**Kick-off: 40 mm rapid radial drilling machine**

Fabricators and repair shops drill and tap many holes in pieces too heavy to shift for each one. They need a rapid radial: a pillar drilling machine whose head one operator pushes from hole to hole. The work is marked-out drilling, not jig boring. We plan 40 machines a year.

**Cutting**
- 40 mm drills in steel: 220 N m and 9 kN of thrust at a Morse 4 spindle.
- 60 to 1,500 rpm.
- 180 mm of feed in one stroke, by hand or power.

**Reach and work**
- Spindle 650 to 1,000 mm from the pillar's axis.
- Spindle nose 150 to 650 mm above the main clamping surface. The full height change takes under 30 s.
- Main surface at least 900 x 450 mm, clear of any gutters.
- A second, lower surface for tall pieces, with 1,000 mm under the nose.
- Each surface carries 1,200 kg and has 18 mm T-slots (DIN 650).

**Handling**
- At most 100 N to push the head.
- If power fails, nothing drops or drifts. A feed left half way stays there with tools up to 8 kg.

**Site**
- 1,400 x 2,700 mm of floor with the head parked; anchoring to the slab is allowed.
- 3,200 mm of headroom at any setting.
- Customers' cranes lift 3.2 t.
- 400 V three-phase socket, 16 A.
- Chips and flood coolant; the coolant equipment stays within the floor area.

**Money**
- Works cost €38,000.
- At most €40,000 for patterns, moulds and special tools before the first delivery.

**Our means**
We have general and heavy machining, gear cutting, grinding, sheet metal work, welding, painting and assembly. Foundries, forges, heat treaters, platers, plastics moulders, printing bureaus and the usual drive, bearing and electrical suppliers are within a day's drive.

**Design reasoning**

**What 10 kN does at full reach**

I design for 10 kN of thrust and let the spindle travel from 550 to 1,150 mm from the column. The worst case is then 10 kN x 1.15 m = 11.5 kN m of bending in the column. The head must also roll freely by hand, then stand still against the drill's torque. These two demands shape the machine more than the cutting power does.

**Lift the column, not the work**

A rising table would have to lift 1,200 kg of work plus its own weight, and the second surface would need a lift too. Raising the head's side means about 11 kN whatever is clamped below, so both tables stay fixed.

The arm could climb a fixed column, but it would then have to pass beside it. With a 220 mm column and a 240 mm arm the offset is at least 110 + 120 = 230 mm, and the thrust would twist the carriage with 2.3 kN m. I put the carrier on top of the column instead. The arm runs centrally over it, and the whole column rises out of a cast housing.

A head sliding on a fixed arm would leave the arm sticking out beyond 1,150 mm at every setting. Here the arm itself slides, 600 mm in all. Drawn in, everything swings within about 1 m of the column.

The swing is 200 degrees one way and 140 the other. The end stop lies beside the low table, so the spindle sweeps both tables.

**Rolling a 500 kg arm by hand**

Arm and head weigh about 500 kg. On plain ways with a friction of 0.1 that is at least 490 N, five times the limit. So two hardened 42CrMo4 bars, 60 x 57 mm, run between eight track rollers, and four more guide them sideways. The roller pairs stand 525 mm apart and the front pair is 935 mm behind the spindle at full reach. Thrust alone puts 10 x (935 + 525) / 525 / 2 = 13.9 kN on each front roller, which is rated at 37 kN static. A head lowered onto the work loads them most: an estimated 23 kN as the safety coupling slips, 31 with the lift wheel's swing. A crossed roller ring carries the swing.

**Clamps that close when power fails**

Clamps closed by oil would open when the pump stops. Mine are closed by disc springs and opened by oil. There are six alike: two on the column, two on the swing, two on the arm. Each presses with 18 kN. The swing clamps act at a radius of 222 mm and hold 2 x 18 kN x 0.1 x 0.222 m = 800 N m, against 265 N m from the spindle. At 80 bar the oil pushes back with 34 kN.

**Column and lift**

The column is a C45 tube, 220 mm outside and 170 mm inside. At the section weakened by the keyway, 11.5 kN m gives 18 MPa before any notch effect. Cables and hoses climb through the bore.

A Tr 40 x 7 screw lifts it. Its lead angle of 3.5 degrees is below the friction angle of 5.7 degrees at 0.1, so it holds by itself. A 1.1 kW brake motor drives it through 17:123 gears: 1,400 x 17 / 123 x 7 mm is 1,354 mm/min, or 20 s for the 450 mm. A second nut follows 3 mm under the first without load and catches the column if the first thread strips.

**Two gear ranges and an inverter**

A 3 kW motor gives 20 N m at 1,430 rpm. One ratio cannot serve both ends: 14.3:1 gives the torque but stops near 300 rpm, and 2.47:1 gives the speed but only 49 N m. A sliding cluster provides both ratios and an inverter covers the speeds between. That replaces a many-step gearbox and fits a 16 A socket. The gears are 16MnCr5, case-hardened.

**Feed and the quill left half way**

The quill carries a rack that meshes with a 50 mm pinion. Three levers turn the pinion by hand. For power feed a tooth clutch couples a worm wheel to it: 1.27 N m x 12 x 42 x 0.46 / 0.025 m = 11.8 kN, which the drive limits to 11. Without current the clutch opens, so a spiral balancer and three friction plugs hold the quill. The balancer pulls hardest at the bottom of the stroke: 1.8 N m more than quill and chuck weigh, and without the 1.5 kg chuck 1.8 + 1.5 x 9.81 x 0.025 = 2.2 N m. Plugs with 2 N m would let the quill creep up. Their springs press with 249 N each, which gives 3 x 249 N x 0.2 x 0.027 m = 4 N m.

**Castings without pattern sets**

The twelve large castings, among them base, housing, tables, carrier, arm and head, would each need a pattern, and most of them core boxes too, and the tooling money would not stretch to that. They are cast in the full mould from milled foam, which is used up each time. I accept that cost per piece at 40 a year. It lets me core hollow boxes with walls of 12 to 18 mm, which also keeps the mass down. In return every room needs round corners and an opening for the sand, and machined faces need stock.

Lift lantern, column foot and motor stool are small sand castings with a core, which do need patterns. Most other turned parts come from bar or tube. Covers, cabinet and tank are laser-cut and folded sheet, mostly 2 mm, which needs no dies.

**Bought units and floor space**

Motors, pumps, bearings, rollers, clutch, balancer, power pack, disc springs, electrics, chuck and vices are bought. The cabinet hangs on the carrier and takes no floor. The coolant tank slides into the base behind a door, and its pump stands beside the column housing.

**Order of assembly**

The lift gearbox goes into the housing through the rear hatch, then screw, column, guide key and lift motor. Base, column clamps and hatch cover follow. Column head, swivel ring and carrier go on top, and the arm rolls in from the front. The head is bolted on and receives its gears, lid, quill and the feed unit, which is meshed on the bench. Power pack, covers, spindle motor and cabinet come next, then tank, main table, base door and low table.

**Check against the brief**

- Torque: met by calculation, 265 N m up to 100 rpm. Thrust: the drive gives 10 kN rated by calculation, but whether the worm wheel's teeth, module 2.5 and 20 mm wide, bear the 4.8 kN this puts on them must be worked out before release. Morse 4: met.
- Speed: met, 60 rpm at 860 motor rpm and about 1,740 rpm at 150 Hz.
- Feed stroke: met, 200 mm.
- Reach: met, 550 to 1,150 mm. The front corners of the main table and the rear left corner of the low one stay out of reach.
- Nose above the main table: met, 110 mm with the quill out to 760 mm. Height change: met, 20 s.
- Main table: met, 1,030 x 499 mm inside its gutters. Low table: met, 1,190 mm under the nose. T-slots 18: met.
- 1,200 kg on each table: not shown yet. Wall stress stays below 1 MPa with the load in the middle; the bending of the slotted tops, also under a load at the edge, is to be worked out; a proof load is to be tested.
- Push of 100 N: to be tested.
- Power failure: met by calculation; the quill's hold is to be tested with and without the chuck. Clamps and lift screw hold by themselves. The weight of the chuck and an 8 kg tool together leaves about 1.3 N m for the plugs with the quill up, the chuck alone 1.8 N m at the bottom, and the empty spindle 2.2 N m there, of their 4 N m. The plugs hold down to a friction of 0.11 and cost about 20 N at the levers.
- Floor: met, 1,220 x 2,410 mm with vices. Headroom: met, 2,890 mm with the column up.
- Mass: estimated at 2,740 kg and perhaps 150 kg more, against the cranes' 3,200; to be weighed.
- Supply: met, 5.4 kW of the socket's 11 kVA. Coolant equipment within the floor area: met.
- Flood coolant: missed on the low table. It drains into a loose bin of about 20 L, which the pump, rated at 25 L/min, can fill within a few minutes; a return to the tank must be added. The main table's drain is to be tested at full flow.
- Works cost and tooling: not costed, which must be done before release. Foam patterns, folded sheet, the two-range gearbox and bought units serve them.

Weak spots, accepted unless a change is named:
- The frame opens by an estimated 1.5 mm at 10 kN with arm and column fully out, bearings and joints not counted. That suits marked-out drilling only.
- Chuck guard: missed. The model has only tapped holes for its bracket. Before release we must supply one that adjusts to the tool and stops the spindle when swung open; it adds to the works cost. Still to be worked out are how it covers the chuck over the 200 mm stroke and how its switch joins the safety circuit. The head's cable has no free core, and in the emergency stop's circuit the switch would shut off the power pack at every tool change.
- The supply is live through housing and column up to the cabinet's switch, so the plug must be pulled before work there.
- The machine must be anchored.
- The coolant nozzle must be swung aside before the head is lowered over a vice.

design.py (build123d, millimetres) builds the pieces and their assembly, and ends with product, the parts list, where each made piece names the folder of its shop programs. Its other words: bodies: what moves as one, the first standing still; joins: how the copies of a body hold; joints: a tree, each at 0 in the pose drawn; stops: copies that meet at the end of a range; loops: pins that close a linkage; couples: gears, screws, belts and cables; followers: pushed along until they touch; cables: drawn only; order: each copy with the way it comes from, and how far; show: about six seconds of the product at work; stands: false if it is held, hung or bolted down; mounted: what a wall, door or bench holds; along: threaded on before the wire is fixed; beside: lies by the product; slings: cloth or cord fast to two bodies; bends: pressed aside as the other moves; carries: the load of its use; yearly: how many are made in a year; spec: the ratings, loads, sizes and flows of such a product; drives: what moves each axis; tools: tool points with their payload; unit: two parts of one bought reducer or screw; fills: oil, gas, sand, potting or vacuum in a vessel, not drawn; tolerances: datums, sizes and fits that matter, by piece. Part 1 of 9:

FILE: design.py
"""Rapid radial drilling machine, 40 mm in steel: fixed table, lifting column, swinging carrier, sliding arm."""

import functools
import math
from typing import NamedTuple

from build123d import *


# Castings and covers are dimensioned from the machine's datum, the column's axis at the floor.
# Turned pieces and bought units are built about their own axis. A pair of sizes means from, to.

CUT = Mode.SUBTRACT
UP, DOWN, LEFT, RIGHT, FRONT, BACK = (0, 0, 1), (0, 0, -1), (-1, 0, 0), (1, 0, 0), (0, -1, 0), (0, 1, 0)
SIDES = (-1, 1)
CLEAR_HOLE = {4: 4.5, 5: 5.5, 6: 6.6, 8: 9, 10: 11, 12: 13.5, 16: 17.5, 20: 22}
PITCH = {4: 0.7, 5: 0.8, 6: 1, 8: 1.25, 10: 1.5, 12: 1.75, 16: 2, 20: 2.5}
CAP_HEAD = {4: (7, 3), 5: (8.5, 4), 6: (10, 5), 8: (13, 6), 10: (16, 8), 12: (18, 10), 16: (24, 14), 20: (30, 17)}  # ISO 4762: head, key
BUTTON_HEAD = {4: (7.6, 2.5), 5: (9.5, 3), 6: (10.5, 4)}  # ISO 7380
KEY = {12: (4, 4, 2.5, 1.8), 19: (6, 6, 3.5, 2.8), 20: (6, 6, 3.5, 2.8), 24: (8, 7, 4, 3.3), 25: (8, 7, 4, 3.3), 28: (8, 7, 4, 3.3), 30: (8, 7, 4, 3.3),
       40: (12, 8, 5, 3.3), 50: (14, 9, 5.5, 3.8)}  # DIN 6885 by shaft: width, height, depth in shaft, in hub
BEARING = {"6005": (25, 47, 12), "6009": (45, 75, 16), "7202": (15, 35, 11), "6204": (20, 47, 14), "6205": (25, 52, 15),
           "7008": (40, 68, 15), "32006": (30, 55, 17), "32009": (45, 75, 20), "32907": (35, 55, 14)}
T_THROAT, T_WIDE, T_HIGH, T_DEEP = 18, 31, 12.5, 32  # T-slot 18, DIN 650
RUN, EASY, K5, TIGHT, SHRUNK = 0.05, 0.15, 0.01, 0.02, 0.05  # play of a running fit and a large spigot; interference of a bearing's seat, a pressed pin and a gear's hub
CIRCLIP = {25: (23.9, 1.3, 1.2), 30: (28.6, 1.6, 1.5), 40: (37.5, 1.85, 1.75), 45: (42.5, 1.85, 1.75), 50: (47, 2.15, 2)}  # DIN 471 by shaft: groove's diameter and width, thickness
G14, G14_PITCH, G12, G12_PITCH = 13.16, 1.337, 20.96, 1.814  # ISO 228 pipe threads G1/4 and G1/2
FINE = 1.5  # pitch of the lock nuts and the nose cap
OILWAY_D, DRILL_POINT, PLUG_D, PLUG_L = 6, 118, 8, 8  # drillings for oil and grease; their plugs and nipples are M8 x 1
EARTH_WASHER = (6.4, 10, 0.7)
EDGE_BREAK, CAST_EDGE = 0.5, 2  # chamfers on the edges of castings that a hand meets: milled, and formed in the pattern
BRUSHED_EDGE = 0.3  # what the deburring brush takes off the cut edges of a cover
LABEL_T, SHEET, STRAP = 1, 2, 3  # plates, covers and brackets; the inside radius of a fold is one thickness

# Base, door and tray
PAD_D, PAD_H = 70, 10
ANCHOR_HOLE = 20  # for a foundation bolt M16 with a washer of 40
BASE_W, BASE_Y, BASE_TOP, BASE_R, BASE_WALL = 1000, (-1000, -530), 857, 35, 14
BASE_FLOOR, BASE_FLANGE = 30, 22
BASE_RIB_T, BASE_RIB_H, BASE_RIB_X, BASE_RIB_Y = 10, 44, 340, (-842, -688)
BAR_HOLE_D, BAR_HOLE_X, BAR_HOLE_Z = 50, 410, 742
POCKET_Y, POCKET_Z, POCKET_DEEP = (-940, -812), (45, 100), 75
DOOR_X, DOOR_Z, DOOR_DEEP, DOOR_LAP = (-295, 385), (62, 540), 18, 30
DOOR_FACE = BASE_Y[0] - 1 - DOOR_DEEP
HINGE_D, HINGE_L, HINGE_PIN = 14, 60, 8
DOOR_PIVOT, DOOR_HINGE_Z = (DOOR_X[0] - 9, BASE_Y[0] - 8), (120, 490)
LATCH_X, LATCH_Z, LATCH_CAM = 295, 295, 50
CHART_X, CHART_Z = (-85, 100), (385, 495)
TRAY_X, TRAY_Z, TRAY_DEEP, TRAY_LIP = (-295, 340), (705, 778), 78, 26
TANK_X, TANK_Y, TANK_H, WEIR_X, WEIR_H = (-255, 315), (-950, -600), 220, -80, 150
STRAINER_AT, STRAINER_D, STRAINER_H = (60, -775, BASE_FLOOR + SHEET), 70, 85
DOWEL_D, DOWEL_L = 12, 40
DRAIN_Y, DRAIN_Z = -618, 656

# Table
TABLE_L, TABLE_Y, TABLE_TOP, TABLE_CORNER = 1200, (-1130, -555), 930, (50, 75)
TABLE_MID, SLOT_PITCH = sum(TABLE_Y) / 2, 140
TABLE_RIM, TROUGH_W, TROUGH_DEEP, GUTTER_W = 20, 65, 36, 18
DRAIN_X = -TABLE_L / 2 + TABLE_RIM + TROUGH_W / 2
SIEVE_D, SIEVE_SEAT, SIEVE_HOLE, SIEVE_PITCH, SUMP = 44, 2.5, 3, 5, (36, 5)  # over each table's drain

# Low table behind the column, its drip bin, the vices and the coolant pump
LOW_X, LOW_Y, LOW_Z = (-620, 140), (625, 1105), (445, 500)
LOW_FOOT_X, LOW_FOOT_Y, LOW_SLOT_PITCH, LOW_CORNER = (-505, 25), (665, 1065), 125, (40, 40)
LOW_MID = sum(LOW_Y) / 2
LOW_SCREW_X, LOW_DOWEL_Y, LOW_CORE_X = 220, 162, (30, 180)  # from the stand's middle
LOW_PLINTH_H, LOW_LUG_W, LOW_LUG_H, LOW_LUG_X, LOW_LUG_OUT = 35, 56, 20, 150, 32
LOW_DRAIN = (LOW_X[0] + TABLE_RIM + TROUGH_W / 2, LOW_Y[0] + 65)
BIN_AT, BIN_SIZE = (-370, 455, 0), (400, 200, 290)
VICE_L, VICE_W, VICE_H, VICE_BED, VICE_AXIS, VICE_EAR, VICE_OPEN, VICE_LEAD = 490, 180, 110, 58, 76, 112, 100, 5
VICE_AT = [(-345, TABLE_MID, TABLE_TOP), (-395, LOW_MID, LOW_Z[1])]
VICE_Y = (-210, -210 + VICE_L)
PUMP_AT, PUMP_SIZE = (-520, -320, 0), (130, 150, 185)
RISER_AT, RISER_TOP = (-470, -440), 400

# Column housing
HOUSING_W, HOUSING_Y, HOUSING_TOP, HOUSING_NOSE, HOUSING_WALL = 530, (-300, 340), 985, 100, 18
LINK_TOP, LINK_FLANGE, HOUSING_FLOOR, GUIDE_D, GUIDE_BOTTOM, GUIDE_DECK = 800, 40, 40, 270, 560, 610
WIPER_D, WIPER_H = 240, 10
# Two grease grooves in the column's guide, turned off centre so that they run out before the keyway and the gland's slot
GUIDE_GROOVES, GUIDE_GROOVE_W = ((224, 2.1, 0, 948), (222, 2.5, 52, 642)), 8  # diameter, how far off centre, toward which angle, z
GUIDE_NIPPLE_X, CLAMP_PORT, GLAND_SLOT_W = (-30, -53), (30, 948), 72
SIDE_FACE_X, SIDE_FACE_W, SIDE_FACE_Z, SIDE_SLOT_PITCH = 330, 400, (130, 975), 250
SIDE_STUD_Z, SIDE_HOLE, SIDE_HOLE_D = (705, 850), (172, 770), 40
HATCH_W, HATCH_TOP = 410, 605
HOSE_HOLE, HOSE_HOLE_D, HOSE_LINES = (-330, 295), 36, ((6, 12), (-8, 8))  # the pump's hose and cable: height in the hole and diameter
INLET_HOLE, INLET_INSIDE = 50, 40

# Column and lift
COLUMN_D, COLUMN_BORE, COLUMN_Z, COLUMN_CIRCLE = 220, 170, (350, 1325), 195
LIFT = (-200, 250)  # with the quill's stroke, the nose stands 110 to 760 over the table
GUIDE_KEY_Z, GUIDE_KEY_D, GUIDE_KEY_W, GUIDE_KEY_HEAD, KEYWAY_DEEP = 740, 40, 28, (76, 15), 10
LIFT_D, LIFT_LEAD, LIFT_SCREW_Z, LIFT_THREAD_FROM = 40, 7, (49, 730), 144  # Tr 40 x 7
LIFT_MODULE, LIFT_PINION, LIFT_WHEEL, LIFT_GEAR_Z = 3, 17, 123, (66, 94)
LIFT_MOTOR_Y = LIFT_MODULE * (LIFT_PINION + LIFT_WHEEL) / 2
LIFT_CASE_D, LIFT_CASE_END, LIFT_CASE_FLOOR, LIFT_LID_Z, LIFT_LUG = 400, 296, 52, (100, 115), 152
LIFT_CAP_D, LIFT_CAP_H, LIFT_SEAL, LIFT_COLLAR_D, LIFT_PILOT, LIFT_LUG_R = 108, 16, (45, 62, 8), 54, (60, 8), 30
END_CAP = (47, 7)  # shuts the hole under the thrust bearing, through which an anvil backs its inner ring while the screw is pressed in
MOTOR_LIFT, LANTERN_WINDOW = 44, 25  # how far the lift motor rises to leave its coupling, and the hole through which that is seen and set
LIFT_WHEEL_W, LIFT_HUB_D, LIFT_WINDOWS, LIFT_SPOKES, LIFT_SPOKE_W, LIFT_KEY_L, BORE_LEAD = 12, 70, (110, 336), 5, 24, 25, 0.5
LANTERN_D, LANTERN_WAIST, LANTERN_SPIGOT, LANTERN_FLANGE, LANTERN_TOP = 160, 78, 70, 12, 250
PINION_BEARING_Z, PINION_END_D, PINION_KEY_Z, COUPLING_D, COUPLING_Z = (103, 143), 20, 178, 58, (162, 242)
SENSOR_D, SENSOR_L, SENSOR_GAP, SENSOR_Z, SENSOR_BOSS, SENSOR_STAND_X = 12, 60, 0.8, (150, 570), 140, (122, 165)  # they trip 20 and 10 before the ends, and the brake stops the lift within 4
FOOT_H, NUT_SEAT, NUT_D, NUT_L, NUT_FLANGE, NUT_CIRCLE = 20, 400, 60, 75, (106, 15), 80
SAFETY_NUT_H, WEAR_GAP, WEAR_SENSOR_R, FOOT_HUB_D, FOOT_ROOM_D, FOOT_DECK, NUT_GREASE_R, NUT_GREASE_Z = 40, 3, 44, 165, 114, 28, 66, 12
SHOULDER, SHOULDER_HEAD, SHOULDER_THREAD = (10, 20), (16, 7), (8, 13)  # ISO 7379, diameters and lengths
GUARD_D, GUARD_WALL, GUARD_Z = 48.3, 2, (NUT_SEAT + 54, LIFT_SCREW_Z[1] - LIFT[0] + 10)
RING_D, RING_Z, RING_HUB_D, RING_HUB_Z = 500, (1345, 1380), 390, 1320
RING_CONE = [(RING_HUB_D, RING_HUB_Z + 5), (RING_HUB_D + 60, RING_Z[0])]  # carries the rim under the swing clamps
BOOT_D, BOOT_FOLD, BOOT_FOLDS, BOOT_CIRCLE = 360, 30, 14, 374
APRON_T, APRON_BOTTOM, APRON_LEAN, APRON_BAND = 3, 1040, 110, (1348, 1373)
CABLE_BORE, HARNESS_GLAND_D, HARNESS_GLAND_H, HARNESS_CIRCLE, COLUMN_GLAND_Z = 120, 50, 40, 28, 490
COLUMN_HARNESS, ARM_HARNESS = (13, 5, 9, 8, 12, 8, 5), (12, 12, 8, 8, 10, 8, 8)  # the lines' diameters
CARRIER_HARNESS, CARRIER_GROMMET_D, CARRIER_GROMMET_CIRCLE, CARRIER_WEB = (13, 5, 5, 8, 12, 5, 8, 9, 4), 80, 46, (1395, 1410)

# Carrier, with its swivel bearing, rollers and clamps
SWING, BAR_EDGE = (-200, 140), 146  # the stop lies beside the low table, so that the spindle sweeps both tables
SWIVEL_BORE, SWIVEL_D, SWIVEL_H, SWIVEL_RACE, SWIVEL_CIRCLES, SWIVEL_Z = 210, 380, 40, 297, (240, 350), 1360
SWIVEL_RELIEF, SWING_BUFFER, SWING_STOP_R, SWING_STOP_Z, SWING_STOP_ANGLE = (315, 4), (50, 30), 292, 1355, 15
BUFFER_BLOCK_X, BUFFER_STUD, BUFFER_LUG_W, BUFFER_LUG_H, DOG_SEAT, DOG_FOOT, DOG_T = (269, 319), (10, 10), 60, 36, 244, (84, 15), 16
STOP_HALF_ANGLE = (360 + SWING[0] - SWING[1]) / 2
DRUM_D, DRUM_Z, TAIL_W = 490, (1385, 1575), 400
CARRIER_W, CARRIER_Y, CARRIER_Z, CHANNEL_W, CHANNEL_FLOOR = 430, (-255, 350), (1490, 1706), 296, 1530
ROLLER_D, ROLLER_W, ROLLER_STUD, ROLLER_WALL, ROLLER_NUT_ROOM, ROLLER_Y, ROLLER_DECK = 52, 24, 20, 24, 46, (-215, 310), 1598
ROLLER_COLLAR, ROLLER_SHANK = (24, 18), 20  # the eccentric of a NUKRE 52, and the plain length of a stud
PISTON_D, PISTON_H, STEM_D, STEM_L, DISC_PACK_H, OIL_GAP, SEAL_LEAD = 82, 16, 36, 33, 20, 2, 1.5  # the disc springs, 80 across, have room to widen
CLAMP_DEEP = STEM_L + PISTON_H + DISC_PACK_H
CLAMP_COVER_D, CLAMP_COVER_H, CLAMP_CIRCLE, VENT_D = 118, 14, 100, 4
CLAMP_LIFT = 0.6  # the cover stops the piston, so that each disc works between 0.55 and 0.61 of its cone
ARM_CLAMP_Y, SWING_CLAMP_AT, COLUMN_CLAMP_Z = (-115, 210), (66, 212), (690, 880)
WELL_FLOOR, WELL_Y, DECK_W = 1470, (-180, 275), 160
GALLERY_X, GALLERY_Y, GALLERY_Z = BAR_EDGE + STEM_L - OIL_GAP, 183, RING_Z[1] + STEM_L - OIL_GAP  # level with the floors of the clamps' cylinders
CHEEK_WINDOWS = [((-197, -151), (-140, -10)), ((-184, -151), (212, 268))]  # for the cables and for the hoses
FELT_T, WIPER_PLATE_T, WIPER_LIP, WIPER_X = 5, 1.5, 12, (-25, 24)

# Arm
SLIDE = (-265, 335)  # forward; right back, the head stays 40 from the carrier
BAR_W, BAR_Y, BAR_Z, BAR_CHAMFER = 60, (-550, 685), (1590, 1647), 1
BAR_X = BAR_EDGE - BAR_W / 2
ARM_W, ARM_Y, ARM_STEP, SPINE_W, ARM_WALL = 240, (-560, 695), 1775, 200, 12
HOOD_W, HOOD_Y, HOOD_Z, DECK_TOP = 260, (-325, 400), (1985, 2336), 2005
LUG_Y, STOP_COLLAR, STOP_BLOCK = (-225, 305), (24, 25), (56, 28, 42)
DAMPER_D, DAMPER_L, DAMPER_STROKE, DAMPER_ROD, DAMPER_BUTTON, DAMPER_OUT, DAMPER_Z = 20, 79, 12.5, 6.3, (15, 7), 22.5, 1623  # shock absorber M20 x 1.5
POWER_PACK_Y, DECK_OPENING_Y = 40, (-240, 315)
ARM_RIB_T, ARM_RIB_H, ARM_RIB_Y = 9, 20, (-85, 35, 155)
SERVICE_Y, SERVICE_Z, SERVICE_LAP, GAUGE_D = (-220, 340), (2015, 2325), 22, 40

# Corrugated conduit NW 48 from the cabinet to the arm; it rolls on a tray as the arm slides
CONDUIT_X, CONDUIT_D, CONDUIT_R, CONDUIT_CLAMP = -205, 54.5, 150, (68, 24, 64)
CONDUIT_FLOOR, CONDUIT_END_Y, CONDUIT_BEND_Y, CONDUIT_TRAY_Y, CONDUIT_LIP = 1830, 185, 5, (-170, 202), 30
CONDUIT_TOP = CONDUIT_FLOOR + 2 * CONDUIT_R + CONDUIT_CLAMP[2]

# Head
HEAD_W, HEAD_Y, HEAD_Z, HEAD_WALL, HEAD_R = 260, (-968, ARM_Y[0]), (1555, 2040), 12, 10
CHIN = (70, 42)
GEARBOX_END, GEARBOX_BOTTOM, SHELF_TOP, LID_TOP = -345, 1845, 1875, 2060
HEAD_BACK_WALL, HEAD_PILOT_D, HEAD_PILOT_Z = 20, 80, 1745
TOWER_D, TOWER_TOP, TOWER_CAP_H = 100, 2105, 10
SIDE_COVER_Y, SIDE_COVER_Z, SIDE_COVER_T = (-780, -586), (1890, 2010), 8
GASKET_T, GASKET_GAP, SIDE_COVER_LAP, HEAD_DOWEL_D, HEAD_DOWEL_L = 1, 0.8, 20, 8, 28
SHELF_T, HEAD_RIM, OIL_PUMP_D, OIL_PUMP_H = 22, 22, 44, 90
OIL_SUMP_Y, OIL_SUMP_FLOOR, OIL_LEVEL = (-804, -714), 1805, 1885  # the oil covers the lower bearings and stays under every gear
OIL_PIPE_D, OIL_PIPE_WALL, OIL_PIPE_R, OIL_PIPE_SOCKET, OIL_PIPE_REACH, OIL_PIPE_Z, OIL_JET_D = 6, 1, 18, 10, 350, 2032, 1.2
SPINDLE_Y, NOSE_Z, STROKE = -815, 1440, 200
MT4_D, MT4_TAPER, MT4_DEEP, DRIFT_W, DRIFT_Z = 31.267, 1 / 19.254, 107, 12.2, (1538, 1578)  # Morse 4 socket, DIN 228
NOSE_D, SPINDLE_TOP = 60, 2100
SPLINE, SHAFT_SPLINE, SPLINE_FROM, SPLINE_GRIP = (26, 32, 6), (24.5, 31.9, 5.9), 1825, 70  # ISO 14 spline 6 x 26 x 32, centred on its flanks
QUILL_D, QUILL_Z, BUSH_D, BUSH_Z, NOSE_CAP_D, NOSE_CAP_Z = 80, (1480, 1935), 88, (1535, 1950), 96, 1468
TOP_BEARING_Z, CUP_FIT, QUILL_KEY_Z, QUILL_KEY_D, QUILL_BOSS_D = 1780, 0.035, 1590, 12, 104
QUILL_BORE, QUILL_PLAY, QUILL_KEYWAY, QUILL_DRIFT_W, CAP_THREAD, CAP_THREAD_L = 48.9, 0.03, 5, 14, 78, 17
NOSE_SEAL, QUILL_WIPER, SLEEVE_SEAL, INPUT_SEAL = (60, 72, 8), (80, 88, 7), (42, 80, 10), (45, 62, 8)
DRIFT_SEAL, DRIFT_SEAL_Z, SPINDLE_NUT = (40, 52, 7), 1529, (35, 52, 18)
QUILL_GREASE_Z, QUILL_GREASE_ANGLE, QUILL_NIPPLE_X, GREASE_RIB = 1565, 60, 95, (24, 20)  # clear of rack, keyway and drift slot

# Spindle gears: motor pinion, sliding cluster, lay shaft, drive sleeve
MODULE, INPUT_TEETH, CLUSTER_BIG, CLUSTER_SMALL, LAY_BIG, LAY_SMALL, BULL_TEETH = 2.5, 30, 58, 22, 66, 30, 74
LAY_Y = SPINDLE_Y + MODULE * (BULL_TEETH + LAY_SMALL) / 2
CLUSTER_Y = LAY_Y + MODULE * (LAY_BIG + CLUSTER_SMALL) / 2
MOTOR_Y = CLUSTER_Y + MODULE * (CLUSTER_BIG + INPUT_TEETH) / 2
LOW_GEAR_Z, CLUSTER_WHEEL_Z, LAY_PINION_Z, BULL_Z, SHIFT = (1894, 1918), (1922, 1942), (1970, 2028), (1996, 2026), 48
FORK_Z, FORK_GROOVE_D, CLUSTER_TOP, AXLE_D, AXLE_Z = (1950, 1960), 32, 1968, 20, (1855, 2052)
SLEEVE_Z, SLEEVE_BEARING_Z, SLEEVE_SPACER_L, TOOTH_LEAD = (1840, 2103), (2044, 2076), 16, 1.5
INPUT_PINION_Z, INPUT_END_D, INPUT_END_Z, INPUT_KEY_L = (CLUSTER_WHEEL_Z[0] - 1, CLUSTER_WHEEL_Z[1] + SHIFT + 1), 24, (2078, 2108), 25
CLUSTER_BEARING = (AXLE_D, 26, 20)  # HK 2020
INPUT_FLOAT = 1.5  # the 6009 locates the input shaft; the 6204 stands so far over its seat's floor
COUPLING_HUB, COUPLING_GAP, SPIDER_EYE = (55, 30), 18, 27  # jaw hub 24 and spider 24
SHIFT_ROD_AT, SHIFT_ROD_D, SHIFT_ROD_Z, CRANK_PIN_D = (-85, -640), 40, (1580, 1840), 8
KNOB_Y, KNOB_Z, KNOB_D, KNOB_L, KNOB_BOSS_D, KNOB_BOSS_H = -652, 1664, 45, 70, 86, 26
KNOB_SHAFT_D, CRANK_Z, DETENT_Z, DETENT_DEEP, ROD_SEAL_Z = 20, -23, 17, 1.2, 1810
KNOB_PIN_D, KNOB_PIN_L, KNOB_PIN_AT = 5, 40, 20
CRANK_SLOT, CRANK_SLOT_W, CRANK_SLOT_DEEP = [(KNOB_Y - SHIFT_ROD_AT[1] + y, KNOB_Z - SHIFT / 2) for y in (0, SHIFT / 2 + 0.5)], CRANK_PIN_D + 0.1, 18

# Spindle motor
STOOL_D, STOOL_NECK, STOOL_STEP, MOTOR_Z = 236, 200, 2100, 2186
STOOL_WALL, STOOL_FLOOR, STOOL_FACING, STOOL_RING = 12, 16, (160, 3), 30
COWL_D, COWL_Z, COWL_SCREW_Z = 270, (2222, 2640), 2350

# Feed
FEED_TEETH, FEED_Z, FEED_D = 20, 1630, 25
RACK_LINE = QUILL_D / 2 - 2 * MODULE  # cut into a flat, so that the teeth are 39 wide on their pitch line
FEED_Y = SPINDLE_Y - RACK_LINE - MODULE * FEED_TEETH / 2
WORM_MODULE, WORM_D, WORM_L, WORM_TEETH, WORM_X, WORM_WHEEL_W, WORM_SPAN, WORM_NECK = 2.5, 29, 40, 42, 80, 20, 72, 20
WORM_Z = FEED_Z + (WORM_MODULE * WORM_TEETH + WORM_D) / 2
FEED_MOTOR_Y, CLUTCH_D, CLUTCH_L, CLUTCH_ROTOR, ENCODER_D, ENCODER_L = -775, 104, 40, 22, 76, 30
ARMATURE_T, CLUTCH_TEETH, CLUTCH_TOOTH_H, CLUTCH_RIM, CLUTCH_HUB_D, WHEEL_PLAY = 5, 24, 2.5, (84, 98), 48, 0.1
CLUTCH_FLANGE_T, CLUTCH_STROKE, ARMATURE_SPLINE = 8, 2.5, (56, 68, 14)  # the stroke parts the teeth, which overlap by 2.1
ARMATURE_Z = (CLUTCH_FLANGE_T + CLUTCH_STROKE, CLUTCH_FLANGE_T + CLUTCH_STROKE + ARMATURE_T)
CLUTCH_SPLINE, FEED_SPLINE, SPLINE_LEAD = (28, 34, 7), (26.5, 33.9, 6.9), 1.5  # ISO 14 spline 6 x 28 x 34, centred on its flanks
FEED_BODY_D, ENCODER_SEAT_D, WHEEL_SEAT_D = 42, 30, 35
FEED_PINION_W, RACK_GAPS, RACK_BACKLASH, BUSH_WINDOW = 50, range(-3, 29), 0.1, 31
WORM_BRACKET_W, WORM_BRACKET_H, WORM_BRACKET_Y, WHEEL_ROOM_D = 80, 65, (FEED_Y - 54, FEED_MOTOR_Y), WORM_MODULE * (WORM_TEETH + 3) + 4
BRACKET_RELIEF = (46, 5)  # wide and deep, for the quill's boss
WHEEL_GUARD_D, WHEEL_GUARD_X, GUARD_EARS, GUARD_EAR, INSERT = 119, WORM_X - 14, ((66, 16), (56, -38)), (14, 12), (5, 6, 10)
WORM_SPACER_Z = (WORM_SPAN / 2 + BEARING["7202"][2], FEED_MOTOR_Y - FEED_Y - 3)
ENCODER_KEY, WORM_KEY = (ENCODER_SEAT_D, HEAD_WALL + (ENCODER_L - HEAD_W) / 2, 20), (12, 76, 18)
FEED_COVER_T, HUB_D, HUB_X = 14, 80, (147, 213)
BRAKE_FACE_D, BRAKE_GAP, BRAKE_CIRCLE, BRAKE_PLUG_D, BRAKE_PLUG_L = 66, 1, 54, 10, 10
BRAKE_SPRING = (1.8, 7.8, 23.5, 11)  # wire, mean diameter, fitted length, turns
LEVER_D, LEVER_L, LEVER_AT, LEVER_SPLAY, LEVER_DIP, BALL_D = 14, 171, 44, 10, 52, 40
LEVER_SOCKET = 10  # the plain shank stands so deep in the hub, and keeps the bending off its thread
BALANCER_D, BALANCER_H, WHEEL_D, WHEEL_X = 110, 28, 135, (-228, -160)
BALANCER_KEY, FEED_PIN_D, HUB_PIN_AT, WHEEL_PIN_AT, HUB_BORE_L, WHEEL_BORE_L = (FEED_D, -(HEAD_W + BALANCER_H) / 2, 22), 8, 10, 14, 30, 58
HUB_PIN_L, WHEEL_PIN_L = 75, 55
WHEEL_HUB_D, WHEEL_RIM, WHEEL_DISH, WHEEL_R = 56, 24, 6, 6
GRIP_D, GRIP_L, GRIP_AT = 35, 115, (-930, 1722)
GRIP_THREAD_L = 22

# Control panel
PANEL_W, PANEL_Z, PANEL_T = 240, (1600, 1925), 3
BUTTON_X, BUTTON_Z, BUTTON_HOLE = (-90, -42), [1857 - 50 * k for k in range(5)], 22.5
STOP_AT, SELECTOR_AT, DISPLAY_AT, DISPLAY_CUT = (28, 1778), (35, 1655), (48, 1716), (76, 45)
NAME_PLATE_W, NAME_PLATE_Z = 226, (1950, 2015)

# Coolant pipe on the head
PIPE_D, PIPE_AT, PIPE_Z, PIPE_CLIP_Z = 13.5, (-144, -573), (1410, 1960), (1600, 1930)
NOZZLE_REACH, ELBOW_OUT, ELBOW_ARM = (100, -190, -150), 16, 26
ARM_ELBOW_LEAN = 20  # forward, so that its hose passes before the hood's edge
BANJO_D, BANJO_H = 22, 26

# Cabinet
CAB_X, CAB_Y, CAB_Z, CAB_DOOR_DEEP, CAB_LIP = (-480, -245), (-265, 360), (1707, 2397), 19, 22
CAB_FACE = CAB_X[0] - 1 - CAB_DOOR_DEEP
CAB_PIVOT, CAB_HINGE_Z = (CAB_X[0] - 0.5, CAB_Y[1] + 9), (1810, 2294)
CAB_LOCK_Y, CAB_LOCK_Z, MAIN_SWITCH_AT = -205, (1800, 2304), (-120, 1797)
ROOF_BOSS_AT = (-337, -246)
BRACKET_T, LEDGE_X, LEDGE_W, LEDGE_T = 10, (-425, -265), 30, 12
GLAND_D, GLAND_Y, GLAND_Z = 20, (-126, -92, -58, -24, 112, 146, 180, 214), 1775  # behind the bottom duct
PLATE_HOLE, DUCT_HOLE = 26, 16  # in line with the glands
GLAND_LEAD = 85  # a cable takes so much of the duct to bend from its gland into its lane
HINGE_SCREW_Y, HINGE_PLATE = (18, 36), (38, 20, 8)
GROMMET_HOLE, LOOMS, LOOM_OUT, SADDLE_Z = 14, ((235, 13), (210, 10)), 14, (1900, 2230)  # each pair of the door's cables: y and diameter
CONTROLLER, CONTROLLER_AT, DOOR_RAIL_L = (107.5, 90, 58, 14), (90, 2080), 160  # on an upright rail inside the door
FAN_X, FAN_Y, FILTER_Z, FAN_CUT, FAN_GRILLE = -355, 280, 1790, 124, 148.5
BREAKER, CONTACTOR, SAFETY_RELAY, CLUTCH_RELAY, TERMINAL = (53.4, 85, 72, 3), (45, 58, 77, 5), (45, 85, 110, 8), (16, 76, 68, 2), (6.2, 47.7, 46, 1)  # wide, high, deep, poles
PLATE_X, PLATE_Y, PLATE_Z = -262, (-240, 250), (1735, 2369)
PLATE_T, WELD_BOSS_H = 5, 10
SPARE_HOLES = [(-15 - 50 * k, z) for k in range(4) for z in (2265, 2325)] + [(145, 1825 + 255 * k) for k in range(3)] + [(220, 2235), (197, 2228)]  # M4, for optional devices
TERMINALS, DUCT_PITCH, CONTACTOR_PITCH = 17, 12.5, 46
EARTH_BAR, EARTH_WAYS, EARTH_PITCH, RESISTOR = (110, 12, 12), 8, 10, (180, 40, 20)  # long, wide, high
DUCT_DEEP, RAIL_Z, RAIL_Y, POWER_RAIL_Y, POWER_RAIL_Z = 60, 1852, (-118, 46), 294, (1780, 2320)
TRANSFORMER_AT, CAPACITOR_AT, RECTIFIER_AT, INVERTER_AT, FEED_DRIVE_AT = (-21, 2130), (8, 1982), (-52, 1980), (-177, 1982), (180, 2015)
INVERTER_H, INVERTER_FAN_X, INVERTER_CABLE_Y = 245, -14, -215
DUCTS = {"Upright": (60, 530, (78, 2061), 90), "Top": (30, 302, (-104, 2225), 0), "Middle": (30, 166, (-36, 2044), 0),
         "Lower": (30, 166, (-36, 1920), 0), "Bottom": (40, 514, (2, 1775), 0)}  # width, length, place, turn
DUCT_GAPS = {"Upright": [(48, 2225), (48, 2044), (48, 1920), (108, 2110)], "Top": [(INVERTER_CABLE_Y, 2200), (-21, 2200)],
             "Bottom": [(y, 1795) for y in (INVERTER_CABLE_Y, -47, -17, 13, 78, 160, 238)]}  # where fingers are broken out


class Motor(NamedTuple):
    """An IEC flange motor."""
    flange: float
    thick: float
    circle: float
    hole: float
    spigot: float
    shaft: float
    shaft_l: float
    body: float
    length: float
    box_out: float
    box_z: tuple


SPINDLE_MOTOR = Motor(250, 13, 215, 14.5, 180, 28, 60, 196, 420, 200, (165, 315))  # IEC 100L B5 with a separately driven fan
LIFT_MOTOR = Motor(120, 14, 100, 6, 80, 19, 40, 156, 295, 124, (50, 150))  # IEC 80 B14, longer by 58 for the brake under its cowl


def about(width, middle=0):
    return middle - width / 2, middle + width / 2


def inset(span, by):
    return span[0] + by, span[1] - by


def extent(span):
    return span[1] - span[0]


def mid(span):
    return sum(span) / 2


def seat(point, way, across=None):
    """A place whose z points along way; its x points up, or to the right if z is upright."""
    return Plane(point, across or (RIGHT if abs(way[2]) > 0.99 else UP), way).location


def shifted(places, z):
    return [place * Pos(Z=z) for place in places]


def circle_of(place, d, count, start=0):
    return [place * Rot(Z=start + 360 * k / count) * Pos(d / 2, 0) for k in range(count)]


def radial(r, angle, z, centre=(0, 0)):
    way = (math.cos(math.radians(angle)), math.sin(math.radians(angle)), 0)
    return seat((centre[0] + r * way[0], centre[1] + r * way[1], z), way)


def on_plate(y, z, out=0):
    """A place on the cabinet's mounting plate: x to the right as seen through the door, y up."""
    return seat((PLATE_X - out, y, z), LEFT, FRONT)


def on_panel(x, z):
    return seat((x, HEAD_Y[0] - PANEL_T, z), FRONT, RIGHT)


# Places of what repeats
LEVEL_AT = [(s * (BASE_W / 2 - 40), mid(POCKET_Y) - 30) for s in SIDES] + [(s * 205, 280) for s in SIDES]
BASE_ANCHORS, HOUSING_ANCHORS = [Pos(x, mid(POCKET_Y) + 30, POCKET_Z[0]) for x, _ in LEVEL_AT[:2]], [Pos(s * 170, 235, HOUSING_FLOOR) for s in SIDES]  # under their washers
LOW_ANCHORS = [Pos(mid(LOW_X) + s * LOW_LUG_X, y, LOW_LUG_H) for s in SIDES for y in inset(LOW_FOOT_Y, -LOW_LUG_OUT)]
COLUMN_CLAMPS = [seat((0, COLUMN_D / 2, z), BACK) for z in COLUMN_CLAMP_Z]  # on the clamped face
SWING_CLAMPS = [seat((s * SWING_CLAMP_AT[0], SWING_CLAMP_AT[1], RING_Z[1]), UP) for s in SIDES]
ARM_CLAMPS = [seat((BAR_EDGE, y, mid(BAR_Z)), RIGHT) for y in ARM_CLAMP_Y]
CARRIER_CLAMPS = SWING_CLAMPS + ARM_CLAMPS
CLAMPS = COLUMN_CLAMPS + CARRIER_CLAMPS
TRACK_ROLLERS = [seat((s * CHANNEL_W / 2, y, z), (-s, 0, 0)) for s in SIDES for y in ROLLER_Y for z in inset(BAR_Z, -ROLLER_D / 2)]
SIDE_ROLLERS = [seat((s * (BAR_X - BAR_W / 2 - ROLLER_D / 2), y, ROLLER_DECK), UP) for s in SIDES for y in ROLLER_Y]
ARM_STOPS = [Pos(0, LUG_Y[0] + SLIDE[0] - STOP_COLLAR[1], BAR_Z[1]), Pos(0, LUG_Y[1] + SLIDE[1] + STOP_COLLAR[1], BAR_Z[1]) * Rot(Z=180)]
LUG_FACES = [seat((0, y, DAMPER_Z), (0, s, 0)) for s, y in zip(SIDES, LUG_Y)]
DAMPERS = shifted(LUG_FACES, STOP_COLLAR[1] - DAMPER_OUT + DAMPER_STROKE - 1)  # the collar stops the arm 1 before the stroke's end
BUFFER_BLOCK_AT, DOG_AT = Rot(Z=SWING_STOP_ANGLE), Rot(Z=SWING_STOP_ANGLE + SWING[1] + STOP_HALF_ANGLE)
BUFFER_SEATS = [Rot(Z=s * STOP_HALF_ANGLE) * seat((SWING_STOP_R, -s * (DOG_T / 2 + SWING_BUFFER[1]), SWING_STOP_Z), (0, s, 0)) for s in SIDES]  # on their block
CARRIER_GROMMET_AT = Pos(Z=CARRIER_WEB[1])
CARRIER_GROMMET_HOLES = [Location(), *circle_of(Location(), CARRIER_GROMMET_CIRCLE, len(CARRIER_HARNESS) - 1)]
NUT_UNDERSIDE = seat((0, 0, NUT_SEAT - NUT_FLANGE[1]), DOWN)
SAFETY_NUT_AT, NUT_DRIVERS = Pos(Z=NUT_SEAT - NUT_FLANGE[1] - WEAR_GAP), circle_of(NUT_UNDERSIDE, NUT_CIRCLE, 2, 90)
WEAR_SENSOR, WEAR_SENSOR_NUT = (Pos(-WEAR_SENSOR_R, 0, NUT_SEAT + z) for z in (0.5 - NUT_FLANGE[1], FOOT_DECK))
GUIDE_KEY_AT = seat((-SIDE_FACE_X + 1, 0, GUIDE_KEY_Z), LEFT)
FEED_AXIS = seat((0, FEED_Y, FEED_Z), RIGHT)
WORM_AXIS = seat((WORM_X, FEED_Y, WORM_Z), BACK, DOWN)
FEED_MOTOR_AT = WORM_AXIS * Pos(Z=FEED_MOTOR_Y - FEED_Y)
BALANCER_AT = seat((-HEAD_W / 2, FEED_Y, FEED_Z), LEFT)
KNOB_AXIS, GRIP_AXIS = seat((-HEAD_W / 2, KNOB_Y, KNOB_Z), LEFT), seat((-HEAD_W / 2, *GRIP_AT), LEFT)
ENCODER_AT, COIL_AT = FEED_AXIS * Pos(Z=HEAD_WALL - HEAD_W / 2), FEED_AXIS * Pos(Z=HEAD_W / 2)
CLUTCH_AT = COIL_AT * Pos(Z=-CLUTCH_L)
GUARD_INSERTS = [seat((HEAD_W / 2, FEED_Y + y, FEED_Z + z), RIGHT) for y, z in GUARD_EARS]
HEAD_BOX_AT, OIL_PUMP_AT = seat((10, HEAD_Y[1] - HEAD_BACK_WALL, 1620), FRONT, RIGHT), Pos(-84, mid(OIL_SUMP_Y), OIL_SUMP_FLOOR)
OIL_OUTLET = Pos(8, 12, OIL_PUMP_H)  # on the pump
OIL_PIPE_AT = OIL_PUMP_AT * OIL_OUTLET
OIL_PIPE_END = Pos(OIL_PIPE_AT.position.X, OIL_PIPE_AT.position.Y + OIL_PIPE_REACH, SHELF_TOP)
OIL_JETS = [(LAY_Y - MODULE * LAY_SMALL / 2, 15), (LAY_Y + MODULE * LAY_SMALL / 2, 35), (CLUSTER_Y, 10), (MOTOR_Y - MODULE * INPUT_TEETH / 2, 35)]  # y and dip: bull gear, high range, cluster's axle, input
LOW_JET = (LOW_GEAR_Z[1] - 6, 40)  # z and bearing: the lay wheel's teeth
RANGE_STAND_AT = Pos(*SHIFT_ROD_AT, HEAD_Z[0] + HEAD_WALL - LIFT_LID_Z[1]) * Rot(Z=-90) * Pos((SHIFT_ROD_D - COLUMN_D) / 2, 0)
HEAD_DRAIN, HEAD_GLASS, BREATHER_AT = seat((HEAD_W / 2, mid(OIL_SUMP_Y), OIL_SUMP_FLOOR + 8), RIGHT), seat((HEAD_W / 2, mid(OIL_SUMP_Y), OIL_LEVEL), RIGHT), Pos(85, -660, LID_TOP)
BUSH_INLET = radial(BUSH_D / 2, QUILL_GREASE_ANGLE, QUILL_GREASE_Z)
QUILL_PLUG, QUILL_NIPPLE = (seat((x, SPINDLE_Y + BUSH_INLET.position.Y, z), way) for x, z, way in ((HEAD_W / 2, QUILL_GREASE_Z, RIGHT), (QUILL_NIPPLE_X, HEAD_Z[0], DOWN)))
WORM_NIPPLE = seat((HEAD_W / 2 + FEED_COVER_T, FEED_Y, WORM_Z), RIGHT)
SPLINE_NIPPLE = Pos(0, SPINDLE_Y, TOWER_TOP + TOWER_CAP_H)
LID_DOWELS = [Pos(s * (HEAD_W - HEAD_RIM) / 2, y, HEAD_Z[1]) for s, y in zip(SIDES, (-865, -430))]  # on the joint
FEED_DOWELS = [seat((HEAD_W / 2, y, z), RIGHT) for y, z in ((-820, 1750), (-680, 1600))]
BRACKET_DOWELS = [seat((HEAD_W / 2, FEED_Y + y, WORM_Z + 22), RIGHT) for y in (-12, 54)]
BRAKE_PLUGS = circle_of(Pos(Z=-BRAKE_GAP), BRAKE_CIRCLE, 3, 30)  # in the feed hub
LEVER_SEATS = [Rot(Z=90 + LEVER_DIP + 120 * k) * Pos(Z=LEVER_AT) * Rot(Y=90 - LEVER_SPLAY) * Pos(Z=HUB_D / 2 - LEVER_SOCKET) for k in range(3)]
BUTTONS = [on_panel(x, z) for z in BUTTON_Z for x in BUTTON_X]
PANEL_DEVICES = BUTTONS + [on_panel(*SELECTOR_AT), on_panel(*STOP_AT)]
DUCT_AT = {name: on_plate(*at) * Rot(Z=turn) for name, (_, _, at, turn) in DUCTS.items()}
RAIL_AT, POWER_RAIL_AT = on_plate(mid(RAIL_Y), RAIL_Z), on_plate(POWER_RAIL_Y, mid(POWER_RAIL_Z), -PLATE_T) * Rot(Z=90)
TERMINAL_AT = [RAIL_AT * Pos(6.3 * k - 62, 0) for k in range(TERMINALS)]
BREAKER_AT = [POWER_RAIL_AT * Pos(215 - 55 * k, 0) for k in range(4)]  # spindle, lift, pumps, transformer
CONTACTOR_AT = [POWER_RAIL_AT * Pos(-CONTACTOR_PITCH * k, 0) for k in range(5)]  # inverter, up, down, power pack, coolant
SAFETY_RELAY_AT, CLUTCH_RELAY_AT = POWER_RAIL_AT * Pos(-5 * CONTACTOR_PITCH, 0), RAIL_AT * Pos(56, 0)
EARTH_BAR_AT, RESISTOR_AT = on_plate(205, 1867) * Rot(Z=90), seat((-400, CAB_Y[0] + SHEET + WELD_BOSS_H, 2240), BACK)
RESISTOR_FEET = [RESISTOR_AT * Pos(s * (RESISTOR[0] / 2 - 8), 0) for s in SIDES]
STANDOFF_AT = [(y, z) for y in (-195, 234) for z in inset(PLATE_Z, 11)] + [(POWER_RAIL_Y, z) for z in inset(POWER_RAIL_Z, 10)]
DOOR_RAIL_AT = seat((CAB_FACE + SHEET + WELD_BOSS_H, *CONTROLLER_AT), RIGHT)
DOOR_RAIL_ENDS = [DOOR_RAIL_AT * Pos(s * (DOOR_RAIL_L / 2 - 10), 0) for s in SIDES]
LEDGES = [Pos(0, y, CAB_Z[0]) for y in inset(CARRIER_Y, LEDGE_W / 2)]
LATCH_AT = seat((LATCH_X, DOOR_FACE, LATCH_Z), FRONT, RIGHT)
CAB_LOCKS = [seat((CAB_FACE, CAB_LOCK_Y, z), LEFT, FRONT) for z in CAB_LOCK_Z]
MAIN_SWITCH = seat((CAB_FACE, *MAIN_SWITCH_AT), LEFT, FRONT)
SOLENOID_AT = seat((-SPINE_W / 2, -175, 1820), LEFT, FRONT)
JUNCTION_AT = seat((-HOOD_W / 2, -170, 2275), LEFT, FRONT)
HOOD_ENTRY = seat((-HOOD_W / 2, -300, 2030), LEFT)
CARRIER_ELBOWS = [seat((-CARRIER_W / 2, GALLERY_Y, 1520), LEFT), seat((3 - DRUM_D / 2, 21, 1530), LEFT), seat((-GALLERY_X, 21, CARRIER_Z[1]), UP, BACK)]
CARRIER_PLUGS = [seat((-GALLERY_X, GALLERY_Y, DRUM_Z[0]), DOWN), seat((TAIL_W / 2, GALLERY_Y, GALLERY_Z), RIGHT), seat((GALLERY_X, CARRIER_Y[1], GALLERY_Z), BACK),
                 *[Pos(GALLERY_X, y + GALLERY_Y - ARM_CLAMP_Y[1], CARRIER_Z[1]) for y in ARM_CLAMP_Y]]
CLAMP_INLET = seat((CLAMP_PORT[0], COLUMN_D / 2 + CLAMP_DEEP, CLAMP_PORT[1]), BACK, RIGHT)
GUIDE_NIPPLES = [seat((x, COLUMN_D / 2 + CLAMP_DEEP, z), BACK, RIGHT) for x, (*_, z) in zip(GUIDE_NIPPLE_X, GUIDE_GROOVES)]
GUIDE_GROOVE_AT = [Rot(Z=angle) * Pos(off, 0, z) for _, off, angle, z in GUIDE_GROOVES]
HOUSING_PLUG = Pos(CLAMP_INLET.position.X, COLUMN_D / 2 + STEM_L - OIL_GAP, HOUSING_TOP)
NUT_NIPPLE, FOOT_PLUG = seat((0, NUT_GREASE_R, COLUMN_Z[0] - FOOT_H), DOWN), seat((0, FOOT_HUB_D / 2 - 1, NUT_SEAT + NUT_GREASE_Z), BACK)
SWIVEL_NIPPLE = radial(RING_D / 2, 56.25, SWIVEL_Z + 10)
CASE_PLUGS = [seat((-18, LIFT_CASE_END, LIFT_CASE_FLOOR + 7), BACK), Pos(105, 130, LIFT_LID_Z[1])]  # drain, filler
CASE_GLASS = seat((16, LIFT_CASE_END, mid(LIFT_GEAR_Z)), BACK)
SENSORS, SENSOR_PLUG = [radial(COLUMN_D / 2 + SENSOR_GAP, 0, z) for z in SENSOR_Z], radial(SIDE_FACE_X, 0, SENSOR_Z[1])
SENSOR_NUTS = [radial(SENSOR_STAND_X[0] - 4, 0, SENSOR_Z[0]), radial(SENSOR_STAND_X[0] + STRAP, 0, SENSOR_Z[0]), radial(SENSOR_BOSS, 0, SENSOR_Z[1])]
TABLE_DOWELS = [Pos(s * 445, -700, BASE_TOP) for s in SIDES]  # on the joint
LOW_DOWELS = [Pos(mid(LOW_X) + s * LOW_SCREW_X, LOW_MID + s * LOW_DOWEL_Y, LOW_Z[0]) for s in SIDES]
DRAINS = [Pos(DRAIN_X, DRAIN_Y, TABLE_TOP - TROUGH_DEEP), Pos(*LOW_DRAIN, LOW_Z[1] - TROUGH_DEEP)]  # on the troughs' floors
HOUSING_DOWELS = [seat((s * 200, BASE_Y[1], 570), BACK) for s in SIDES]
CASE_DOWELS = [Pos(s * (LIFT_LUG + 12), s * (LIFT_LUG + 12), LIFT_LID_Z[0]) for s in SIDES]
ARM_DOWELS = [seat((-90, ARM_Y[0], 1700), FRONT)]  # it keeps the head upright on its pilot
WIPERS = [seat((s * BAR_EDGE, y, mid(BAR_Z)), (0, t, 0), (s, 0, 0)) for t, y in zip(SIDES, CARRIER_Y) for s in SIDES]
HARNESS_GLANDS = [seat((0, 5 - COLUMN_D / 2, COLUMN_GLAND_Z), FRONT), seat((-SPINE_W / 2, DECK_OPENING_Y[1], 1935), LEFT)]
HARNESS_CLIP = seat((HOUSING_W / 2 - HOUSING_WALL, -400, 435), LEFT)
INLET_AT, HOSE_ENTRY = seat((HOUSING_W / 2, -290, 420), RIGHT), seat((-HOUSING_W / 2, *HOSE_HOLE), LEFT)
CAB_GLANDS = [seat((CAB_X[1], y, GLAND_Z), RIGHT) for y in GLAND_Y]
FAN_AT, FILTER_AT = Pos(FAN_X, FAN_Y, CAB_Z[1]), seat((FAN_X, CAB_Y[1], FILTER_Z), BACK, LEFT)
CONDUIT_CLAMPS = [seat((CONDUIT_X, CONDUIT_END_Y, z), way) for z, way in ((CONDUIT_FLOOR, UP), (CONDUIT_TOP, DOWN))]  # on the tray, on the arm
PACK_AT, PACK_BOX = Pos(0, POWER_PACK_Y, DECK_TOP), seat((20, 35, 270), BACK)
PACK_COILS, PACK_PORTS = [Pos(s * 28, 88, 240) for s in SIDES], [seat((s * 28, 160, 140), BACK) for s in SIDES]  # on the power pack
PACK_TAPS = [seat((s * 55, 110, 140), (s, 0, 0), DOWN) for s in SIDES]  # for the pressure switch and the gauge
EARTH_POINTS = [seat((HOUSING_W / 2 - HOUSING_WALL, -290, 330), LEFT), Pos(90, -180, DECK_TOP) * Rot(Z=180),
                seat((-440, CAB_Y[1] - SHEET - WELD_BOSS_H, 2045), FRONT, DOWN), seat((CAB_FACE + SHEET + WELD_BOSS_H, 240, 2045), RIGHT, DOWN),
                Rot(Z=45) * seat((0, (CABLE_BORE + COLUMN_BORE) / 4, COLUMN_Z[1]), DOWN)]  # housing, arm, cabinet, door, column head
ARM_ELBOW, HEAD_ELBOW = seat((-SPINE_W / 2, -312, 1925), LEFT) * Rot(Z=-ARM_ELBOW_LEAN), seat((-HEAD_W / 2, -660, 2027), LEFT, BACK)
ELBOWS = [*CARRIER_ELBOWS, ARM_ELBOW, HEAD_ELBOW]
CONDUIT_GLANDS = [seat((-20, MOTOR_Y + SPINDLE_MOTOR.box_out, 2425), BACK), Pos(-330, 150, CAB_Z[1])]
SIDE_STUDS = [seat((-SIDE_FACE_X, -SIDE_SLOT_PITCH / 2, z), LEFT) for z in SIDE_STUD_Z]
DOOR_HINGES = [Pos(*DOOR_PIVOT, z) for z in DOOR_HINGE_Z]
CAB_HINGES = [Pos(*CAB_PIVOT, z) * Rot(Z=-90) for z in CAB_HINGE_Z]
SPINDLE_AXIS = Pos(0, SPINDLE_Y)
SLEEVE_AXIS, LAY_AXIS, CLUSTER_AXIS, INPUT_AXIS = (Pos(0, y) * Rot(Z=90) for y in (SPINDLE_Y, LAY_Y, CLUSTER_Y, MOTOR_Y))
BULL_KEY, LAY_KEY, CLUSTER_KEY = (50, mid(BULL_Z), 25), (30, mid(LOW_GEAR_Z), 20), (40, mid(CLUSTER_WHEEL_Z), 18)  # shaft, middle, length
SPINDLE_MOTOR_AT = seat((0, MOTOR_Y, MOTOR_Z), UP, BACK)
LANTERN_AXIS = Pos(0, LIFT_MOTOR_Y) * Rot(Z=90)

LIFT_MOTOR_AT = Pos(0, LIFT_MOTOR_Y, LANTERN_TOP) * Rot(Z=180)
HUB_AT = FEED_AXIS * Pos(Z=HUB_X[0])
SUCTION_ELBOW = Pos(*RISER_AT, RISER_TOP) * Rot(Z=200)
PUMP_OUTLET = (PUMP_AT[0] - 50, PUMP_AT[1] + 58)
BEARINGS = {  # name: size, places
    "Lift thrust bearing": ("32006", [Pos(Z=LIFT_SCREW_Z[0])]),
    "Lift bearing": ("32009", [Pos(Z=LIFT_LID_Z[0])]),
    "Pinion bearing": ("6205", [LANTERN_AXIS * Pos(Z=z) for z in PINION_BEARING_Z]),
    "Nose bearing": ("7008", [SPINDLE_AXIS * Pos(Z=QUILL_Z[0] + 15 * k) for k in range(3)]),
    "Top bearing": ("32907", [SPINDLE_AXIS * Pos(Z=TOP_BEARING_Z)]),
    "Sleeve bearing": ("6009", [SPINDLE_AXIS * Pos(Z=z) for z in SLEEVE_BEARING_Z]),
    "Lay bearing": ("6204", [LAY_AXIS * Pos(Z=z) for z in (SHELF_TOP - 14, HEAD_Z[1] - 0.5)]),
    "Input foot bearing": ("6204", [INPUT_AXIS * Pos(Z=SHELF_TOP - 14)]),
    "Input bearing": ("6009", [INPUT_AXIS * Pos(Z=LID_TOP - 12)]),
    "Feed bearing": ("6005", [FEED_AXIS * Pos(Z=s * HEAD_W / 2) for s in SIDES]),
    "Worm bearing": ("7202", [WORM_AXIS * Pos(Z=z) for z in (-WORM_SPAN / 2 - 11, WORM_SPAN / 2)]),
}
VICE_NUTS = [Pos(x + s * VICE_EAR, y, z) for x, y, z in VICE_AT for s in SIDES]


class Screws(NamedTuple):
    """The screws of one joint: thread, length, what they pass before their thread, and where their heads bear."""
    d: int
    length: int
    grip: float
    seats: list
    standard: str = "ISO4762"


SCREWS = {
    "Housing screw": Screws(20, 55, 25, [seat((s * 200, BASE_Y[1] - 25, z), FRONT) for s in SIDES for z in (120, 420, 720)]),
    "Table screw": Screws(16, 45, BASE_FLANGE, [seat((s * 445, y, BASE_TOP - BASE_FLANGE), DOWN) for s in SIDES for y in (-915, -770, -625)]),
    "Low table screw": Screws(16, 45, BASE_FLANGE, [seat((mid(LOW_X) + s * LOW_SCREW_X, LOW_MID + t * LOW_SLOT_PITCH / 2, LOW_Z[0] - BASE_FLANGE), DOWN) for s in SIDES for t in SIDES]),
    "Tray screw": Screws(6, 12, SHEET, [seat((mid(TRAY_X) + k * 280, BASE_Y[0] - SHEET, TRAY_Z[1] - 14), FRONT) for k in (-1, 0, 1)], "ISO7380"),
    "Door hinge screw": Screws(5, 10, 3, [place * seat((-14, 5, z), FRONT) for place in DOOR_HINGES for z in (-22, -8)], "ISO7380"),
    "Vice screw": Screws(16, 50, 20, [place * Pos(Z=20) for place in VICE_NUTS]),
    "Hatch screw": Screws(6, 12, SHEET, [seat((s * (HATCH_W / 2 + 14), HOUSING_Y[1] + SHEET, z), BACK) for s in SIDES for z in (60, 355, 650, 945)], "ISO7380"),
    "Lift case screw": Screws(12, 100, LIFT_LID_Z[1] - HOUSING_FLOOR, [Pos(s * LIFT_LUG, t * LIFT_LUG, LIFT_LID_Z[1]) for s in SIDES for t in SIDES]),
    "Lift cap screw": Screws(8, 30, LIFT_CAP_H, circle_of(Pos(Z=LIFT_LID_Z[1] + LIFT_CAP_H), 92, 6, 30)),
    "Lantern screw": Screws(8, 25, LANTERN_FLANGE, circle_of(LANTERN_AXIS * Pos(Z=LIFT_LID_Z[1] + LANTERN_FLANGE), 135, 4, 45), "ISO4017"),
    "Lift motor screw": Screws(LIFT_MOTOR.hole, 25, LANTERN_FLANGE, circle_of(seat((0, LIFT_MOTOR_Y, LANTERN_TOP - LANTERN_FLANGE), DOWN), LIFT_MOTOR.circle, 4, 45), "ISO4017"),
    "Sensor stand screw": Screws(5, 10, STRAP, [Pos(SENSOR_STAND_X[1] - 10, s * 17, LIFT_LID_Z[1] + STRAP) for s in SIDES], "ISO7380"),
    "Harness clip screw": Screws(6, 12, SHEET, [HARNESS_CLIP * Pos(0, s * 36, SHEET) for s in SIDES], "ISO7380"),
    "Inlet screw": Screws(5, 16, 6, [INLET_AT * Pos(s * 30, t * 30, 6) for s in SIDES for t in SIDES], "ISO7380"),
    "Earth screw": Screws(6, 10, 1 + EARTH_WASHER[2], shifted(EARTH_POINTS, 1 + EARTH_WASHER[2]), "ISO7380"),
    "Wiper screw": Screws(5, 16, FELT_T + WIPER_PLATE_T, [place * Pos(14, s * 14, FELT_T + WIPER_PLATE_T) for place in WIPERS for s in SIDES], "ISO7380"),
    "Conduit clamp screw": Screws(6, 12, STRAP, [place * seat((s * 22, 0, -STRAP), DOWN) for place in CONDUIT_CLAMPS for s in SIDES], "ISO7380"),
    "Conduit arm screw": Screws(6, 16, STRAP + SHEET, [seat((-HOOD_W / 2 - STRAP, CONDUIT_END_Y + s * 18, HOOD_Z[0] + 10), LEFT) for s in SIDES], "ISO7380"),
    "Lift nut screw": Screws(8, 30, NUT_FLANGE[1], circle_of(NUT_UNDERSIDE, NUT_CIRCLE, 4, 45)),
    "Column foot screw": Screws(12, 25, 7, circle_of(seat((0, 0, COLUMN_Z[0] - 7), DOWN), COLUMN_CIRCLE, 6, 30)),
    "Column head screw": Screws(12, 40, 18, circle_of(Pos(Z=COLUMN_Z[1] + 18), COLUMN_CIRCLE, 12, 15)),
    "Guide key screw": Screws(8, 20, 6, circle_of(GUIDE_KEY_AT * Pos(Z=-9), 58, 2)),
    "Bellows foot screw": Screws(5, 10, SHEET, circle_of(Pos(Z=HOUSING_TOP + SHEET), BOOT_CIRCLE, 6), "ISO7380"),
    "Bellows top screw": Screws(5, 10, SHEET, circle_of(seat((0, 0, RING_HUB_Z - SHEET), DOWN), BOOT_CIRCLE, 6, 11), "ISO7380"),
    "Apron screw": Screws(6, 16, APRON_T + SHEET, [radial(RING_D / 2 + APRON_T + SHEET, 270 + 42 * k, mid(APRON_BAND)) for k in range(-2, 3)], "ISO7380"),
